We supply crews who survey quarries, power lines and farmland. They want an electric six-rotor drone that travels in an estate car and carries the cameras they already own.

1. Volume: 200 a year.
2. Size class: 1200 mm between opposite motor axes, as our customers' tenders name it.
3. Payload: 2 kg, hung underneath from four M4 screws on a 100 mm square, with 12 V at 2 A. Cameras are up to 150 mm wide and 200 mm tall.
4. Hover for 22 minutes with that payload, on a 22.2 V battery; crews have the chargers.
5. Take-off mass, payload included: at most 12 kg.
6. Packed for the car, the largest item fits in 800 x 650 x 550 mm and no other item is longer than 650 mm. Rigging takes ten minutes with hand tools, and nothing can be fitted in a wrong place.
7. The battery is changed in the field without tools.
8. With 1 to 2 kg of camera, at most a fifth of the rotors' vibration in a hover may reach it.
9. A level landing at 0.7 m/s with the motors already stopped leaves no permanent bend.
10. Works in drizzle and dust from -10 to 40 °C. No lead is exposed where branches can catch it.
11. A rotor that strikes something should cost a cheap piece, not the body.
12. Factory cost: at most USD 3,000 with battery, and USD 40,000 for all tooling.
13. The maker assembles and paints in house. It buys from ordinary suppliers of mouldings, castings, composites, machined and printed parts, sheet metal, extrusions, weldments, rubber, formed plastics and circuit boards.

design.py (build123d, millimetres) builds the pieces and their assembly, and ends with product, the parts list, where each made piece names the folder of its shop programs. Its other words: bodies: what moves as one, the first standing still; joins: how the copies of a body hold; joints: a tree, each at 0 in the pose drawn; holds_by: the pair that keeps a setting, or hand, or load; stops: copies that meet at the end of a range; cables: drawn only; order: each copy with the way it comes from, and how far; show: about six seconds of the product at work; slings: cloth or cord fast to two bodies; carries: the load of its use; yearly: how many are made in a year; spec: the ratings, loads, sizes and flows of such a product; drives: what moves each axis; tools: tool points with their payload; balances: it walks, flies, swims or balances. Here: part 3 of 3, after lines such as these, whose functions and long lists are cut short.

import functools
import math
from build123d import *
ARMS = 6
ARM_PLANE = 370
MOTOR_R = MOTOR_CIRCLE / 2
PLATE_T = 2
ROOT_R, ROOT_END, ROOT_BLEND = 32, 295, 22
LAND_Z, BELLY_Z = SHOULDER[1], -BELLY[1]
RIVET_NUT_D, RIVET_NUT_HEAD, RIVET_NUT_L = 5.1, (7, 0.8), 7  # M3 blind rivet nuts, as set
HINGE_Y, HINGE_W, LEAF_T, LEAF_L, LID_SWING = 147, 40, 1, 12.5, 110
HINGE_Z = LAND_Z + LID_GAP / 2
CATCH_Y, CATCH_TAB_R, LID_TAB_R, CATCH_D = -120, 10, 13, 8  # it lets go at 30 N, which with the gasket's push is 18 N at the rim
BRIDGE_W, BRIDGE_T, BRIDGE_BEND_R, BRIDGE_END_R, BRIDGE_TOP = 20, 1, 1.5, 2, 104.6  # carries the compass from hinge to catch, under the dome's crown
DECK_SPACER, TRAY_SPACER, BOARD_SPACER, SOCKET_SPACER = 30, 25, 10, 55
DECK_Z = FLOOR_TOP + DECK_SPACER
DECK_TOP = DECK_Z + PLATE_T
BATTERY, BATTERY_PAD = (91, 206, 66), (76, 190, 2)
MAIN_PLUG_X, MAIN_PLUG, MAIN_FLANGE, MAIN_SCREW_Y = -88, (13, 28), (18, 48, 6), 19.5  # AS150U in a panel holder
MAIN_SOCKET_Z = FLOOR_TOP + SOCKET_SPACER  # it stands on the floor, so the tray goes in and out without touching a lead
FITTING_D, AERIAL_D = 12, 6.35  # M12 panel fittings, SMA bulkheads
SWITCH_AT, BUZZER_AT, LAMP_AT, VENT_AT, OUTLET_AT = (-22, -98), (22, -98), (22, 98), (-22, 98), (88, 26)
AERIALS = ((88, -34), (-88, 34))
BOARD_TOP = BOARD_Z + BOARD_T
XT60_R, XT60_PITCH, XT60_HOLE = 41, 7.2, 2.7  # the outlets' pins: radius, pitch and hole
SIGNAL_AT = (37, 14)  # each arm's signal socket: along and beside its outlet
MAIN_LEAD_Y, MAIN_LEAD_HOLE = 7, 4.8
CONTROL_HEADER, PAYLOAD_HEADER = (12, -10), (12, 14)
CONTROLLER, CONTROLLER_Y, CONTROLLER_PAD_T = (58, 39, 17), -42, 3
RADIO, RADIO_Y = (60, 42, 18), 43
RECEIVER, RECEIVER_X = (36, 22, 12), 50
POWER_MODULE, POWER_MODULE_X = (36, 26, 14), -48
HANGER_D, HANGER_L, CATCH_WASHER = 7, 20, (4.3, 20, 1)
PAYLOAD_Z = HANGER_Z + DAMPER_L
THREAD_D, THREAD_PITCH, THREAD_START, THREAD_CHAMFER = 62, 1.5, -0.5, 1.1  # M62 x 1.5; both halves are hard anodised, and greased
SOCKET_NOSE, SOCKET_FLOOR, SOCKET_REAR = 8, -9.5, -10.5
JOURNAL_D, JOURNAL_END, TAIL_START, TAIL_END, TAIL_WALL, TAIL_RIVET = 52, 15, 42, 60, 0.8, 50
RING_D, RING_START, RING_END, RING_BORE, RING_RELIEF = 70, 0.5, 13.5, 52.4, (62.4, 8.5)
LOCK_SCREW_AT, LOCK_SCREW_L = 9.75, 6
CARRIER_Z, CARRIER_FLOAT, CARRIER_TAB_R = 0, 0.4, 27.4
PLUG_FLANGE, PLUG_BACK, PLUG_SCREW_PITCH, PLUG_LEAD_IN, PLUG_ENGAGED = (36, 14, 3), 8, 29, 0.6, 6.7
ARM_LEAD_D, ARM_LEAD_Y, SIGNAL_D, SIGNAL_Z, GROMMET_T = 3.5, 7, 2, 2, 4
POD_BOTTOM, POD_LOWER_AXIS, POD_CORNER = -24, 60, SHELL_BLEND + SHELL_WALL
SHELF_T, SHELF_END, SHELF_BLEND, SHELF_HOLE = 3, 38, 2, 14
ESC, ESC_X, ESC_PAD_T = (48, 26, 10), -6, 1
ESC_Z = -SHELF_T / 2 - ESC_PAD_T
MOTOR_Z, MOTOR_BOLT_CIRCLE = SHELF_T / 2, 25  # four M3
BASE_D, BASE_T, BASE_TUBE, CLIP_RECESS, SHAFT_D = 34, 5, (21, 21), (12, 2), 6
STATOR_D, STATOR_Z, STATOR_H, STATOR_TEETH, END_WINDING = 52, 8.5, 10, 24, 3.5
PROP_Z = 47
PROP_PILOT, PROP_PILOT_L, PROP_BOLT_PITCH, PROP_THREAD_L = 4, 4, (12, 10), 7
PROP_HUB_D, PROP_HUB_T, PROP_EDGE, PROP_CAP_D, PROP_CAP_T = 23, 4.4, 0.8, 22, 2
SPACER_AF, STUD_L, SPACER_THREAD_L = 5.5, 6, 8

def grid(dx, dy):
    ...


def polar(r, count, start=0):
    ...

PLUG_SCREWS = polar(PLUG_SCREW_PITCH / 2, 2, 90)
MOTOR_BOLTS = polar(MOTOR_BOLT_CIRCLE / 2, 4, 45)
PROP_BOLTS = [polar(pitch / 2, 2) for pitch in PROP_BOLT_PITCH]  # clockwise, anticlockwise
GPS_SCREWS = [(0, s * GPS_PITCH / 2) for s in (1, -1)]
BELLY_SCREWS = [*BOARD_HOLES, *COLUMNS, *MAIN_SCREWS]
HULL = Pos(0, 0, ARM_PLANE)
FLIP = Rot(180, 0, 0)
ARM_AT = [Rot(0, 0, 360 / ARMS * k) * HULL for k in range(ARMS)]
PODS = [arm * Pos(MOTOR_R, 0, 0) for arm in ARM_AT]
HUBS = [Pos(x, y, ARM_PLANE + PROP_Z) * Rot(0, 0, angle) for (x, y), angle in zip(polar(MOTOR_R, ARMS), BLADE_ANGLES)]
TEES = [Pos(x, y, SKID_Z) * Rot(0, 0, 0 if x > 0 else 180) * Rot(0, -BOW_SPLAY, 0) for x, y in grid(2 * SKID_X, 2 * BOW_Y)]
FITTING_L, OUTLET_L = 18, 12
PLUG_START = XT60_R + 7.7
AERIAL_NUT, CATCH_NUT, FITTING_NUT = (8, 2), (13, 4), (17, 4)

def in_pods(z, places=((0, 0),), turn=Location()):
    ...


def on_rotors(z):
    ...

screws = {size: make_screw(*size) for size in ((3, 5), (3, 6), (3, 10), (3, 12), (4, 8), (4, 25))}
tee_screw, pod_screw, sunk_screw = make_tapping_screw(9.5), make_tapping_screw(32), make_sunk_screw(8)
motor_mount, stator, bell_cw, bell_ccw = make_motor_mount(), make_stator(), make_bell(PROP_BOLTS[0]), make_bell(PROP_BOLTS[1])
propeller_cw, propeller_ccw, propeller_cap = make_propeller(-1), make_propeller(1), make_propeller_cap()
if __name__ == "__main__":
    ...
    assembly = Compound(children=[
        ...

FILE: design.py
        *[at * bell_cw for at in on_rotors(MOTOR_Z)[0::2]],  # Bell CW
        *[at * bell_ccw for at in on_rotors(MOTOR_Z)[1::2]],  # Bell CCW
        *[at * sunk_screw for at in in_pods(-SHELF_T / 2, MOTOR_BOLTS, FLIP)],  # Motor screw
        *[hub * propeller_cw for hub in HUBS[0::2]],  # Propeller CW
        *[hub * propeller_ccw for hub in HUBS[1::2]],  # Propeller CCW
        *[at * Rot(0, 0, 90 * (k % 2)) * propeller_cap for k, at in enumerate(on_rotors(PROP_Z + PROP_HUB_T))],  # Propeller cap
        *[at * Pos(x, y, 0) * screws[3, 12] for k, at in enumerate(on_rotors(PROP_Z + PROP_HUB_T + PROP_CAP_T)) for x, y in PROP_BOLTS[k % 2]],  # Propeller screw
    ])


# ======== The product

def copies(name, count, group=1):
    """The names of a piece's copies; with group, those of the group-th set of that many."""
    return [f"{name}-{n}" for n in range((group - 1) * count + 1, group * count + 1)]


def made(folder, material, finish, **more):
    return {"folder": folder, "material": material, "finish": finish, **more}


def unit(name, material, finish, grams, *threads, **more):
    return {"bought": name, "material": material, "finish": finish, "grams": grams, **({"threads": list(threads)} if threads else {}), **more}


def thread(male, d, pitch, z0, z1, at=(0, 0)):
    return {"male": male, "d": d, "pitch": pitch, "from": [*at, z0], "to": [*at, z1]}


def spacer(length, stud=0):
    ends = [thread(False, 3, 0.5, 0, min(length, SPACER_THREAD_L))]
    if stud:
        ends.append(thread(True, 3, 0.5, length, length + stud))
    elif length > SPACER_THREAD_L:
        ends.append(thread(False, 3, 0.5, length, length - SPACER_THREAD_L))
    return unit(f"hexagon spacer M3 x {length}, {'male-female' if stud else 'female-female'}", "aluminium", "aluminium", round(0.06 * length + 0.1, 1), *ends)


def fitting(name, finish, grams, length):
    return unit(name, "PA6", finish, grams, thread(True, FITTING_D, 1, 0, -length))


def stainless(name):
    return {"bought": name, "finish": "stainless steel"}


def screw(size):
    return stainless(f"ISO7380 {size}")


ALLOY, SHEET_ALLOY, LAMINATE, NYLON = "aluminium 6061-T6", "aluminium 5052-H32", "phenolic laminate", "PA6-GF30"
WHITE, BLACK, CARBON = "#f2f4f2 paint", "#0c0c0e paint", "#1c1d20 plastic"
HINGE = "black stainless leaf hinge 40 mm"
CATCH = "ball stud catch with spring socket M8, 30 N"
MOTOR = "brushless outrunner motor 5210 with cooling fan, 24 slots 22 poles, KV260, 22.2 V 22 A, balanced, with plug-in leads, propeller bolts 12 apart (clockwise) or 10 (anticlockwise)"
PROPELLER = "carbon propeller 21 x 7, balanced, "
RIVET = unit("blind rivet ISO 15977 3.2 x 6", "aluminium", "aluminium", 0.2, set=True)
COUPLER = "XT60 panel connector with two signal contacts, 30 A, rear flange with two M3 nuts"
PLUG_NUTS = [thread(False, 3, 0.5, 0, -PLUG_FLANGE[2], at) for at in PLUG_SCREWS]

PIECES = {
    "Lower hull": made("lower_hull", "ABS", WHITE),
    "Upper hull": made("upper_hull", "ABS", WHITE),
    "Floor": made("floor", SHEET_ALLOY, "aluminium"),
    "Gear beam": made("gear_beam", SHEET_ALLOY, "aluminium"),
    "Frame side": made("frame_side", ALLOY, "aluminium"),
    "Root tube": made("root_tube", ALLOY, "aluminium"),
    "Diaphragm": made("diaphragm", ALLOY, "aluminium"),
    "Rib": made("rib", ALLOY, "aluminium"),
    "Floor rivet": RIVET,
    "Rivet nut": unit("blind rivet nut M3, flat head", "aluminium", "aluminium", 0.3, thread(False, 3, 0.5, RIVET_NUT_HEAD[1], -RIVET_NUT_L), set=True),
    "Seam strip": made("seam_strip", "ABS", "white plastic"),
    "Land ring": made("land_ring", LAMINATE, CARBON),
    "Dome": made("dome", "PC", "#050506 plastic"),
    "Dome ring": made("dome_ring", LAMINATE, CARBON),
    "Gasket": made("gasket", "foam", "black rubber"),
    "Hull leaf": unit(HINGE, "stainless steel 304", "blackened steel", 4),
    "Lid leaf": unit(HINGE, "stainless steel 304", "blackened steel", 4),
    "Hinge screw": screw("M3x10"),
    "Hinge washer": stainless("ISO7089 M3"),
    "Hinge nut": stainless("ISO10511 M3"),
    "Lid screw": screw("M3x10"),
    "Lid nut": stainless("ISO10511 M3"),
    "Lid stay": unit("braided polyester cord 1.5 mm, 600 N", "fabric", "black plastic", 0.8),
    "Catch screw": screw("M3x6"),
    "Catch socket": unit(CATCH, "stainless steel 304", "stainless steel", 3, thread(True, CATCH_D, 0.75, 0, -9)),
    "Catch stud": unit(CATCH, "stainless steel 304", "stainless steel", 2, thread(False, 3, 0.5, 0, -4)),
    "Catch nut": stainless("ISO4035 M8x0.75"),
    "Board spacer": spacer(BOARD_SPACER),
    "Deck spacer": spacer(DECK_SPACER),
    "Belly screw": screw("M3x6"),
    "Distribution board": made("distribution_board", "FR4", "black plastic"),
    "Board screw": screw("M3x5"),
    "Outlet": unit("XT60PW-F board connector 30 A", "PA6", "yellow plastic", 4),
    "Outlet plug": unit("XT60 cable plug 30 A", "PA6", "yellow plastic", 4),
    "Deck": made("deck", LAMINATE, CARBON),
    "Damping pad": unit("self-adhesive damping foam 3 mm", "foam", "dark grey rubber", 1),
    "Flight controller": unit("flight controller with gyroscopes, accelerometers and barometer, 5 V 2.5 W", "aluminium", "aluminium", 46),
    "Data radio": unit("telemetry radio 5 V 2 W", "aluminium", "aluminium", 55),
    "Receiver": unit("radio control receiver 2.4 GHz 5 V 0.3 W", "ABS", "black plastic", 12),
    "Power module": unit("Hall current and voltage sensor 60 V 200 A, with screw terminals and a 5 V 3 A regulator", "aluminium", "blue paint", 30),
    "Tray spacer": spacer(TRAY_SPACER, STUD_L),
    "Battery tray": made("battery_tray", SHEET_ALLOY, "aluminium"),
    "Tray screw": screw("M3x6"),
    "Stop screw": screw("M3x10"),
    "Compass bridge": made("compass_bridge", SHEET_ALLOY, "aluminium"),
    "GPS and compass": unit("satellite receiver with compass, two M3 in its base, 5 V 0.4 W", "ABS", "dark grey plastic", 32,
                            *[thread(False, 3, 0.5, 0, 6, at) for at in GPS_SCREWS]),
    "Compass screw": screw("M3x6"),
    "Compass pad": unit("self-adhesive damping foam 3 mm", "foam", "dark grey rubber", 0.2),
    "Socket spacer": spacer(SOCKET_SPACER),
    "Main socket": unit("AS150U anti-spark connector 150 A, in a panel holder", "PA6", "yellow plastic", 18),
    "Socket screw": screw("M3x12"),
    "Battery plug": unit("AS150U anti-spark cable plug 150 A", "PA6", "yellow plastic", 14),
    "Battery pad": made("battery_pad", "foam", "dark grey rubber"),
    "Stop pad": made("stop_pad", "foam", "dark grey rubber"),
    "Battery": unit("lithium polymer battery 6S 22.2 V 22 Ah 25C, with protection board, 200 A fuse and thermistor", "PVC", "#30507a plastic", 2700),
    "Battery strap": unit("hook-and-loop strap 20 mm", "fabric", "#b02020 plastic", 7),
    "Safety switch": fitting("sealed push button M12, 5 V, arming switch", "red plastic", 6, FITTING_L),
    "Buzzer": fitting("sealed panel buzzer M12, 5 V 0.1 W", "black plastic", 4, FITTING_L),
    "Tail lamp": fitting("sealed LED indicator M12, 5 V 0.5 W", "green plastic", 5, FITTING_L),
    "Breather": fitting("open breather vent M12, 8 mm bore, with gauze and rain hood", "black plastic", 3, 10),
    "Payload socket": fitting("sealed panel connector M12, 12 V 2 A", "black plastic", 6, OUTLET_L),
    "Fitting nut": unit("nylon lock nut M12 x 1", "PA6", "black plastic", 0.7, thread(False, FITTING_D, 1, 0, FITTING_NUT[1])),
    "Aerial": unit("whip antenna on an SMA bulkhead", "ABS", "black plastic", 10, thread(True, AERIAL_D, 0.706, 0, -11)),
    "Aerial nut": unit("SMA nut 1/4-36", "brass", "brass", 0.5, thread(False, AERIAL_D, 0.706, 0, AERIAL_NUT[1])),
    "Bow saddle": made("bow_saddle", ALLOY, BLACK),
    "Saddle screw": screw("M4x8"),
    "Bow": made("bow", "aluminium 7075-T6", BLACK),
    "Pivot screw": screw("M4x25"),
    "Pivot nut": stainless("ISO10511 M4"),
    "Skid": made("skid", ALLOY, BLACK),
    "Skid cap": unit("rubber plug for 12 x 1 tube", "rubber", "black rubber", 1.4),
    "Tee half": made("tee_half", NYLON, "black plastic"),
    "Tee screw": stainless("TAPPING 2.9x9.5"),
    "Hanger": unit("round spacer M4 x 20, tapped through", "aluminium", "aluminium", 1.5, thread(False, 4, 0.7, 0, HANGER_L)),
    "Hanger screw": screw("M4x8"),
    "Damper": unit("hollow gimbal damping ball 20 x 14, 40 Shore A, 3.2 N/mm", "silicone", "black rubber", 1.5),
    "Payload plate": made("payload_plate", SHEET_ALLOY, BLACK),
    "Payload standoff": {"bought": "STANDOFF M4x18"},
    "Catch washer": unit("penny washer 4.3 x 20 x 1", "stainless steel 304", "stainless steel", 2.4),
    "Damper screw": screw("M4x8"),
    "Socket": made("socket", ALLOY, "aluminium", threads=[thread(True, THREAD_D, THREAD_PITCH, THREAD_START, SOCKET_NOSE)]),
    "Root rivet": RIVET,
    "Root seal": made("root_seal", "foam", "black rubber"),
    "Root plug": unit(COUPLER + ", female", "PA6", "yellow plastic", 6, *PLUG_NUTS),
    "Root plug screw": screw("M3x5"),
    "Plug carrier": made("plug_carrier", LAMINATE, CARBON),

    "Arm plug": unit(COUPLER + ", male", "PA6", "yellow plastic", 5, *PLUG_NUTS),
    "Arm plug screw": screw("M3x6"),
    "Retaining ring": unit("light single-turn retaining ring for a 50 bore", "stainless spring steel 301", "stainless steel", 2.5, flexible=True),
    "Coupling seal": {"bought": "ORING 53x1.5"},
    "Spigot": made("spigot", ALLOY, "aluminium"),
    "Grommet": made("grommet", "foam", "black rubber"),
    "Lock ring": made("lock_ring", ALLOY, "#0c0c0e anodised aluminium", threads=[thread(False, THREAD_D, THREAD_PITCH, RING_START, RING_RELIEF[1])]),
    "Lock screw": unit("cone point set screw ISO 4027 M3 x 6, with locking patch", "stainless steel 304", "stainless steel", 0.2, thread(True, 3, 0.5, 1.125, LOCK_SCREW_L)),
    "Arm tube": made("arm_tube", "aluminium 6063-T6", WHITE),
    "Spigot rivet": RIVET,
    "Collar": made("collar", "ABS", WHITE),
    "Motor mount": made("motor_mount", ALLOY, "aluminium"),
    "Mount rivet": RIVET,
    "Upper pod": made("upper_pod", "PC-ABS", WHITE),
    "Lower pod": made("lower_pod", "PC-ABS", WHITE),
    "Pod screw": stainless("TAPPING 2.9x32"),
    "Thermal pad": unit("self-adhesive thermal pad 1 mm", "silicone", "grey rubber", 2),
    "Speed controller": unit("brushless speed controller 22.2 V 40 A, sensorless, coated, with plug-in leads", "aluminium", "#24508c plastic", 26),
    "Motor screw": stainless("ISO10642 M3x8"),
    "Stator": unit(MOTOR, "copper", "copper", 130, *[thread(False, 3, 0.5, 0, BASE_T, at) for at in MOTOR_BOLTS]),
    "Bell CW": unit(MOTOR, "steel", "blackened steel", 75, *[thread(False, 3, 0.5, PROP_Z - MOTOR_Z, PROP_Z - MOTOR_Z - PROP_THREAD_L, at) for at in PROP_BOLTS[0]]),
    "Bell CCW": unit(MOTOR, "steel", "blackened steel", 75, *[thread(False, 3, 0.5, PROP_Z - MOTOR_Z, PROP_Z - MOTOR_Z - PROP_THREAD_L, at) for at in PROP_BOLTS[1]]),
    "Propeller CW": unit(PROPELLER + "clockwise, bolts 12 apart", "carbon fibre", "#101010 plastic", 42),
    "Propeller CCW": unit(PROPELLER + "anticlockwise, bolts 10 apart", "carbon fibre", "#101010 plastic", 42),
    "Propeller cap": made("propeller_cap", SHEET_ALLOY, BLACK),
    "Propeller screw": screw("M3x12"),
}

NUMBERS = range(1, ARMS + 1)
PROPELLERS = [f"Propeller {'CW' if n % 2 else 'CCW'}-{(n + 1) // 2}" for n in NUMBERS]
BELLS = [name.replace("Propeller", "Bell") for name in PROPELLERS]
SPIN = {f"rotor {n}": -1 if n % 2 else 1 for n in NUMBERS}
OUTWARD = [[x, y, 0] for x, y in polar(1, ARMS)]
INWARD = [[-x, -y, 0] for x, y, _ in OUTWARD]
BETWEEN = [[x, y, 0] for x, y in polar(1, ARMS, 180 / ARMS)]
ABOVE, BELOW, AHEAD, ASTERN = [0, 0, 1], [0, 0, -1], [0, -1, 0], [0, 1, 0]

# The arms unplug over 17 once their rings are undone. They are locked in use, and are listed with the frame
BODIES = {"frame": ["Lower hull-1"],
          "lid": ["Dome-1", "Dome ring-1", "Lid leaf-1", "Catch stud-1", "Catch screw-1", *copies("Lid screw", 2), *copies("Lid nut", 2),
                  "Compass bridge-1", "GPS and compass-1", "Compass pad-1", *copies("Compass screw", 2)]}
for n in NUMBERS:
    BODIES[f"rotor {n}"] = [PROPELLERS[n - 1], BELLS[n - 1], f"Propeller cap-{n}", *copies("Propeller screw", 2, n)]

# The frame is TIG welded in a jig, all round each root tube. The gear beams' walls are TIG welded to the floor's flanges
# Every screw in a metal thread has thread locker, and every one through the floor, the hull or the dome ring has sealant under its head
JOINS = [["Upper hull-1", "Lower hull-1", "glue"], ["Floor-1", "Lower hull-1", "glue"], ["Gasket-1", "Upper hull-1", "glue"], ["Dome-1", "Dome ring-1", "glue"],
         ["Flight controller-1", "Damping pad-1", "glue"], ["Battery pad-1", "Battery tray-1", "glue"], ["Compass pad-1", "GPS and compass-1", "glue"],
         ["Battery plug-1", "Main socket-1", "press"], ["Land ring-1", "Upper hull-1", "glue"],
         *[[f"{name}-1", "Deck-1", "glue"] for name in ("Damping pad", "Data radio", "Receiver", "Power module")],
         *[[f"Lid stay-{n}", other, "tie"] for n, rib in ((1, 3), (2, 1)) for other in (f"Rib-{rib}", "Dome ring-1")],
         *[[pad, "Battery tray-1", "glue"] for pad in copies("Stop pad", 2)],
         *[[strap, other, "tie"] for strap in copies("Battery strap", 2) for other in ("Battery-1", "Battery tray-1")],
         *[[beam, "Floor-1", "weld"] for beam in copies("Gear beam", 2)],
         *[[standoff, "Payload plate-1", "press"] for standoff in copies("Payload standoff", 4)]]
for n, (x, y) in enumerate(grid(2, 2), 1):
    bow, skid = f"Bow-{1 if y > 0 else 2}", f"Skid-{1 if x > 0 else 2}"
    JOINS += [[f"Skid cap-{n}", skid, "press"], [f"Damper-{n}", f"Hanger-{n}", "press"], [f"Damper-{n}", "Payload plate-1", "snap"]]
    JOINS += [[f"Tee half-{half}", tube, "clamp"] for half in (n, n + 4) for tube in (bow, skid)]
for n in NUMBERS:
    side = f"Frame side-{n}"
    JOINS += [[side, other, "weld"] for other in (f"Root tube-{n}", f"Root tube-{n % ARMS + 1}", f"Rib-{n}")]
    JOINS += [[side, "Floor-1", "glue"], [f"Rib-{n}", "Land ring-1", "glue"], [f"Outlet-{n}", "Distribution board-1", "solder"]]
    JOINS += [[f"{name}-{n}", skin, "glue"] for name in ("Seam strip", "Root seal") for skin in ("Lower hull-1", "Upper hull-1")]
    JOINS += [[f"{a}-{n}", f"{b}-{n}", how] for a, b, how in (
        ("Diaphragm", "Root tube", "weld"), ("Socket", "Root tube", "glue"), ("Root seal", "Root tube", "glue"),
        ("Outlet plug", "Outlet", "press"), ("Retaining ring", "Spigot", "snap"), ("Grommet", "Spigot", "glue"),
        ("Arm tube", "Spigot", "glue"), ("Collar", "Arm tube", "glue"), ("Motor mount", "Arm tube", "glue"),
        ("Thermal pad", "Motor mount", "glue"), ("Speed controller", "Thermal pad", "glue"))]


def put(names, way=None, travel=None, **more):
    return {"put": [names] if isinstance(names, str) else names, **({"from": way, "travel": travel} if way else {}), **more}


def group(name, *steps):
    return {"group": name, "steps": list(steps)}


def frame_steps(n):
    return [put(f"Root tube-{n}", OUTWARD[n - 1], 90) if n > 1 else put("Root tube-1"), put(f"Diaphragm-{n}", INWARD[n - 1], 30),
            put(f"Frame side-{n}", BETWEEN[n - 1], 60), put(f"Rib-{n}", ABOVE, 10)]


def socket_steps(n):
    (x, y, _), out, back = OUTWARD[n - 1], OUTWARD[n - 1], INWARD[n - 1]
    return [put(f"Root seal-{n}", out, 10),
            group(f"socket {n}", put(f"Socket-{n}"), put(f"Root plug-{n}", back, 25), put(copies("Root plug screw", 2, n), out, 30)),
            put(f"@socket {n}", out, 25), put(f"Root rivet-{2 * n - 1}", [y, -x, 0], 20), put(f"Root rivet-{2 * n}", [-y, x, 0], 20)]


def tee_steps(n):
    out = Plane(TEES[n - 1]).x_dir
    return [put(f"Tee half-{n}", list(out), 15), put(f"Tee half-{n + 4}", list(-out), 15),
            put(f"Tee screw-{n}", list(out), 20), put(f"Tee screw-{n + 4}", list(-out), 20)]


def arm_steps(n):
    """The motor is screwed on, the controller stuck on, and both are plugged up in the open; the pod closes over them last."""
    out, back = OUTWARD[n - 1], INWARD[n - 1]
    return [
        group(f"arm {n}", put(f"Spigot-{n}"),
              group(f"carrier {n}", put(f"Plug carrier-{n}"), put(f"Arm plug-{n}", out, 15), put(copies("Arm plug screw", 2, n), back, 15)),
              put(f"@carrier {n}", back, 25), put(f"Retaining ring-{n}", back, 12), put(f"Coupling seal-{n}", back, 15),
              put(f"Grommet-{n}", out, 10), put(f"Lock ring-{n}", out, 65), put(f"Arm tube-{n}", out, 25),
              put(f"Spigot rivet-{2 * n - 1}", BELOW, 20), put(f"Spigot rivet-{2 * n}", ABOVE, 20), put(f"Collar-{n}", out, 260),
              put(f"Motor mount-{n}", out, 35), put(copies("Mount rivet", 2, n), BELOW, 10),
              put([f"Stator-{n}", BELLS[n - 1]], ABOVE, 25), put(copies("Motor screw", 4, n), BELOW, 25),
              put(f"Thermal pad-{n}", BELOW, 20), put(f"Speed controller-{n}", BELOW, 20),
              put(f"Upper pod-{n}", ABOVE, 55), put(f"Lower pod-{n}", BELOW, 30), put(copies("Pod screw", 4, n), BELOW, 35)),
        put(f"@arm {n}", out, 25), put(f"Lock screw-{n}", BELOW, 10)]


# The hull is painted after its seam is bonded and filled; the paint is listed with each half
ORDER = [
    put("Lower hull-1"), put(copies("Seam strip", ARMS), ABOVE, 15),
    group("frame", *[step for n in NUMBERS for step in frame_steps(n)],
          group("floor", put("Floor-1"), put(copies("Gear beam", 2), ABOVE, 55)), put("@floor", BELOW, 25),
          *[put(copies("Floor rivet", 2, n), [-x, -y, 0], 10) for n, (x, y, _) in zip(NUMBERS, BETWEEN)],
          put(copies("Rivet nut", 2, 1), AHEAD, 10), put(copies("Rivet nut", 2, 2), ASTERN, 10),
          *[step for n in NUMBERS for step in socket_steps(n)]),
    put("@frame", ABOVE, 75),
    group("hinge", put(["Hull leaf-1", "Lid leaf-1"]), put(copies("Lid screw", 2), BELOW, 12)),
    group("catch", put(["Catch socket-1", "Catch stud-1"])),
    group("top", put("Upper hull-1"), put("Land ring-1", BELOW, 55), put("@hinge", ABOVE, 10), put(copies("Hinge screw", 2), ABOVE, 15),
          put(copies("Hinge washer", 2), BELOW, 55), put(copies("Hinge nut", 2), BELOW, 55),
          put("@catch", ABOVE, 15), put("Catch nut-1", BELOW, 55)),
    put("@top", ABOVE, 60),
    put(copies("Bow saddle", 4), BELOW, 15), put(copies("Saddle screw", 8), ABOVE, 135), put(copies("Bow", 2), BELOW, 20),
    *[put(copies(name, 2, n), way, 30) for n, ways in ((1, (AHEAD, ASTERN)), (2, (ASTERN, AHEAD))) for name, way in zip(("Pivot screw", "Pivot nut"), ways)],
    put(copies("Hanger", 4), BELOW, 10), put(copies("Hanger screw", 4), ABOVE, 130),
    put(copies("Skid", 2), BELOW, 15),
    *[put([f"Skid cap-{n}" for n in caps], [0, way, 0], 15) for caps, way in (((1, 2), 1), ((3, 4), -1))],
    *[step for n in range(1, 5) for step in tee_steps(n)],
    put(["Safety switch-1", "Buzzer-1", "Tail lamp-1", "Breather-1", "Payload socket-1", *copies("Aerial", 2)], BELOW, 25),
    put(copies("Fitting nut", 5) + copies("Aerial nut", 2), ABOVE, 120),
    put(copies("Board spacer", 3) + copies("Deck spacer", 4) + copies("Socket spacer", 2), ABOVE, 120), put(copies("Belly screw", len(BELLY_SCREWS)), BELOW, 15),
    group("payload", put("Payload plate-1"), put(copies("Payload standoff", 4), ABOVE, 20), put(copies("Damper", 4), BELOW, 10)),
    put("@payload", BELOW, 30), put(copies("Catch washer", 4), BELOW, 10), put(copies("Damper screw", 4), BELOW, 15),
    group("board", put("Distribution board-1"), put(copies("Outlet", ARMS), ABOVE, 10)),
    put("@board", ABOVE, 110), put(copies("Board screw", 3), ABOVE, 110),
    *[put(f"Outlet plug-{n}", path=[[10 * x, 10 * y, 0], [0, 0, 115]]) for n, (x, y, _) in zip(NUMBERS, OUTWARD)],
    group("deck", put("Deck-1"), put(["Damping pad-1", "Data radio-1", "Receiver-1", "Power module-1"], ABOVE, 10), put("Flight controller-1", ABOVE, 25)),
    put("@deck", ABOVE, 90), put(copies("Tray spacer", 4), ABOVE, 95),
    put("Main socket-1", ABOVE, 65), put(copies("Socket screw", 2), ABOVE, 70),  # the main leads are screwed into the power module now, from above
    group("tray", put("Battery tray-1"), put(["Battery pad-1", *copies("Stop pad", 2)], ABOVE, 30)),
    put("@tray", ABOVE, 70), put(copies("Tray screw", 4), ABOVE, 80), put(copies("Stop screw", 2, 1), AHEAD, 15), put(copies("Stop screw", 2, 2), ASTERN, 15),
    *[step for n in NUMBERS for step in arm_steps(n)],
    put("Battery-1", ABOVE, 90), put(copies("Battery strap", 2), in_place="threaded"), put("Battery plug-1", ABOVE, 75),
    put("Gasket-1", ABOVE, 40), put("Dome ring-1", ABOVE, 35),
    group("compass", put("Compass bridge-1"), put("GPS and compass-1", ABOVE, 10), put(copies("Compass screw", 2), BELOW, 10), put("Compass pad-1", ABOVE, 5)),
    put("@compass", ABOVE, 30),
    put([*copies("Lid nut", 2), "Catch screw-1"], ABOVE, 35),
    put(copies("Lid stay", 2), in_place="tied"), put("Dome-1", ABOVE, 80),
    put(PROPELLERS, ABOVE, 15), put(copies("Propeller cap", ARMS), ABOVE, 10), put(copies("Propeller screw", 2 * ARMS), ABOVE, 15),
]


def cable(d, colour, *corners, place=HULL, body="frame"):
    """A cable along straight runs between these corners, bent at 3.05 diameters."""
    points = [(place * Pos(*c)).position for c in corners]
    ways = [(b - a).normalized() for a, b in zip(points, points[1:])]
    through = [(points[0], ways[0])]
    for corner, before, after in zip(points[1:], ways, ways[1:]):
        back = 3.05 * d * math.tan(math.radians(before.get_angle(after)) / 2)
        through += [(corner - before * back, before), (corner + after * back, after)]
    through.append((points[-1], ways[-1]))
    return {"d": d, "finish": f"{colour} rubber", "through": [[body, [round(v, 2) for v in p], [round(v, 3) for v in w]] for p, w in through]}


# Supply rails and what hangs on them
#   22.2 V, 50 A in a loaded hover, held to 150 A by the flight controller: battery with its fuse > anti-spark plug (pulling it cuts
#     everything) > power module > distribution board, 8 AWG.
#     Each of six outlets, 28 A peak, 14 AWG > root plug > arm plug > 40 A speed controller > three phase leads > stator.
#   5 V, twice, to the flight controller's two supply inputs, either of which carries it alone: 3 A from the power module's regulator, and 2 A from
#     U1 on the board, behind the 2 A fuse F1. Through the controller's ports: GPS and compass, receiver, data radio, tail lamp, buzzer, safety switch.
#   12 V, 2 A, regulator U2, behind a 2 A fuse of its own, F2: payload socket.
#   Commands: the controller's six outputs > 8-core lead > board > a pair for each arm > speed controller. The motors have no brake and no
#     encoder: each controller reads its motor's back voltage. The safety switch holds all six outputs off until it is pressed.
#   The poles of the battery's and the arms' leads lie together, which keeps their field from the compass: about 1 microtesla across it in a hover.
#     The controller takes that off by the measured current.
POLES = (("red", 1), ("black", -1))
MAIN_D, MAIN_Z = 6.5, DECK_TOP + 4
PLUG_TOP = MAIN_SOCKET_Z + 37.5
UNDER, LOW, MIDDLE, HIGH = DECK_Z - 2.2, DECK_TOP + 8, DECK_TOP + 11, DECK_TOP + 16  # the heights at which leads run by the deck
CONTROLLER_EDGE = CONTROLLER_Y + CONTROLLER[1] / 2
CABLES = []
for colour, s in POLES:
    y, near = s * MAIN_LEAD_Y, s * (MAIN_D + 0.1) / 2
    CABLES += [cable(MAIN_D, colour, (-BATTERY[0] / 2, near, PLUG_TOP + 20.5), (MAIN_PLUG_X, near, PLUG_TOP + 20.5), (MAIN_PLUG_X, y, PLUG_TOP)),
               cable(MAIN_D, colour, (MAIN_PLUG_X, y, MAIN_SOCKET_Z + 3), (MAIN_PLUG_X, y, MAIN_Z), (POWER_MODULE_X - POWER_MODULE[0] / 2, y, MAIN_Z)),
               cable(MAIN_D, colour, (POWER_MODULE_X + POWER_MODULE[0] / 2, y, MAIN_Z), (0, y, MAIN_Z), (0, y, BOARD_TOP))]
for arm, pod in zip(ARM_AT, PODS):
    root_end, arm_end, grommet_end = ROOT_END + SOCKET_REAR - PLUG_BACK, ROOT_END + CARRIER_Z + PLATE_T + PLUG_BACK - MOTOR_R, ROOT_END + TAIL_END + 5 - MOTOR_R
    z, esc_in, esc_out = BOARD_TOP + 4.2, ESC_X - ESC[0] / 2, ESC_X + ESC[0] / 2
    for colour, s in POLES:
        y, near = s * ARM_LEAD_Y, s * (ARM_LEAD_D + 0.1) / 2
        CABLES += [cable(ARM_LEAD_D, colour, (PLUG_START + 22, s * XT60_PITCH / 2, z), (94, near, z), (107, near, 0), (190, near, 0), (220, y, 0), (root_end, y, 0), place=arm),
                   cable(ARM_LEAD_D, colour, (arm_end, y, 0), (grommet_end, y, 0), (-205, near, 0), (-80, near, ESC_Z - 6), (esc_in, s * 2.5, ESC_Z - 6), place=pod)]
    CABLES += [cable(SIGNAL_D, "orange", (SIGNAL_AT[0] + 6, SIGNAL_AT[1], BOARD_TOP + 2.5), (96, SIGNAL_AT[1], BOARD_TOP + 2.5), (109, 7, 0), (150, 6, 5),
                     (200, 0, 5), (220, 0, SIGNAL_Z), (root_end, 0, SIGNAL_Z), place=arm),
               cable(SIGNAL_D, "orange", (arm_end, 0, SIGNAL_Z), (grommet_end, 0, SIGNAL_Z), (-220, 0, 6), (-150, 8, 0), (-110, 8, ESC_Z - 8),
                     (-80, 0, ESC_Z - 9.5), (esc_in, 0, ESC_Z - 9.5), place=pod)]
    low, turn = POD_BOTTOM + 3.4, esc_out + 7.2  # the phase leads are 70 long, and reach a controller that is held 30 off the mount
    CABLES += [cable(2.2, colour, (1.2 * y, 22.5, MOTOR_Z + STATOR_Z - END_WINDING), (1.2 * y, 22.5, low), (turn, y, low), (turn, y, ESC_Z - 4), (esc_out, y, ESC_Z - 4), place=pod)
               for colour, y in (("blue", -5), ("yellow", 0), ("red", 5))]
COMPASS_LEAD = cable(3, "black", (16, -12, BRIDGE_TOP), (16, -12, 92), (16, -85, 92), (16, -112, 72), (-10, -112, 72), body="lid")
COMPASS_LEAD["through"] += cable(3, "black", (20, -106, 42), (62, -106, 42), (62, -78, 42), (62, -78, HIGH), (62, CONTROLLER_Y - 4, HIGH),
                                 (CONTROLLER[0] / 2, CONTROLLER_Y - 4, HIGH))["through"]
CABLES += [
    COMPASS_LEAD,  # its bight beside the hinge opens with the lid
    cable(3.5, "orange", (CONTROL_HEADER[0], CONTROLLER_EDGE, LOW + 1), (*CONTROL_HEADER, LOW + 1), (*CONTROL_HEADER, BOARD_TOP + 6)),
    cable(2.5, "blue", (*PAYLOAD_HEADER, BOARD_TOP + 6), (*PAYLOAD_HEADER, UNDER - 1), (OUTLET_AT[0] - 24, 18, UNDER - 1), (*OUTLET_AT, UNDER - 1),
          (*OUTLET_AT, BELLY_Z + OUTLET_L)),
    cable(2.5, "grey", (8, CONTROLLER_EDGE, HIGH), (8, RADIO_Y - RADIO[1] / 2, HIGH)),
    cable(2.5, "red", (-CONTROLLER[0] / 2, -30, MIDDLE), (-42, -30, MIDDLE), (-42, -POWER_MODULE[1] / 2, MIDDLE)),
    *[cable(1.4, colour, (CONTROLLER[0] / 2, y, LOW), (12 - y, y, LOW), (12 - y, -RECEIVER[1] / 2, LOW)) for colour, y in (("orange", -28), ("red", -30), ("black", -32))],
    cable(2, "grey", (18, CONTROLLER_EDGE, MIDDLE), (18, -12, MIDDLE), (18, -12, UNDER), (*LAMP_AT, UNDER), (*LAMP_AT, BELLY_Z + FITTING_L)),
    *[cable(2, "grey", (x, CONTROLLER_Y - CONTROLLER[1] / 2, MIDDLE), (x, y, MIDDLE), (x, y, BELLY_Z + FITTING_L)) for x, y in (SWITCH_AT, BUZZER_AT)],
    cable(1.8, "black", (RECEIVER_X + RECEIVER[0] / 2, -4, LOW - 1), (AERIALS[0][0], -4, LOW - 1), (*AERIALS[0], LOW - 1), (*AERIALS[0], BELLY_Z + 11)),
    cable(1.8, "black", (-RADIO[0] / 2, 50, MIDDLE), (AERIALS[1][0], 50, MIDDLE), (*AERIALS[1], MIDDLE), (*AERIALS[1], BELLY_Z + 11)),
]

product = {
    "name": "1200 hexacopter",
    "yearly": 200,
    "pieces": PIECES,
    "bodies": BODIES,
    "joins": JOINS,
    "joints": [*[{"name": f"rotor {n}", "type": "hinge", "on": "frame", "moves": f"rotor {n}", "at": list(hub.position), "axis": ABOVE} for n, hub in zip(NUMBERS, HUBS)],
               {"name": "lid", "type": "hinge", "on": "frame", "moves": "lid", "at": [0, -HINGE_Y, ARM_PLANE + HINGE_Z], "axis": [1, 0, 0],
                "range": [0, LID_SWING], "holds_by": ["Catch stud-1", "Catch socket-1"]}],
    "slings": [[stay, "frame", "lid"] for stay in copies("Lid stay", 2)],
    "stops": [{"joint": "lid", "at": 0, "between": ["Catch stud-1", "Catch socket-1"]}],
    # 0.037 N m an ampere: 22 A rated, 28 A peak. At full throttle a propeller turns at 4700 rpm, takes 0.93 N m and 26 A, and lifts 36 N.
    "drives": [{"joint": f"rotor {n}", "by": [f"Stator-{n}", BELLS[n - 1]], "rated": 0.8, "peak": 1.0, "speed": 4700 * 6, "brake": False} for n in NUMBERS],
    "tools": [{"on": "Payload plate-1", "at": [0, 0, ARM_PLANE + PAYLOAD_Z], "payload_kg": 2}],
    "balances": True,  # it flies
    "cables": CABLES,
    "order": ORDER,
    "show": [{"move": {"lid": LID_SWING}, "seconds": 1.2}, {"move": {"lid": 0}, "seconds": 1},
             {"move": {name: 360 * way for name, way in SPIN.items()}, "seconds": 1.2, "steady": True},
             {"move": {name: 2880 * way for name, way in SPIN.items()}, "seconds": 3, "steady": True}],
    "carries": [{"on": ["Payload plate-1"], "newtons": 20}],
    "spec": {"grams": 7600, "volts": 22.2, "watts": 1100, "run_hours": 0.37,
             "flows": [{"of": "air", "bar": 0, "in": [VENT_AT[0] + 7, VENT_AT[1], ARM_PLANE + BELLY_Z - 4], "out": [*VENT_AT, ARM_PLANE + BELLY_Z + 9], "bore": 3}],  # to the barometer
             "loads": [{"on": "Motor mount-1", "newtons": 38, "way": ABOVE}]},  # full thrust; the six arms are alike
}
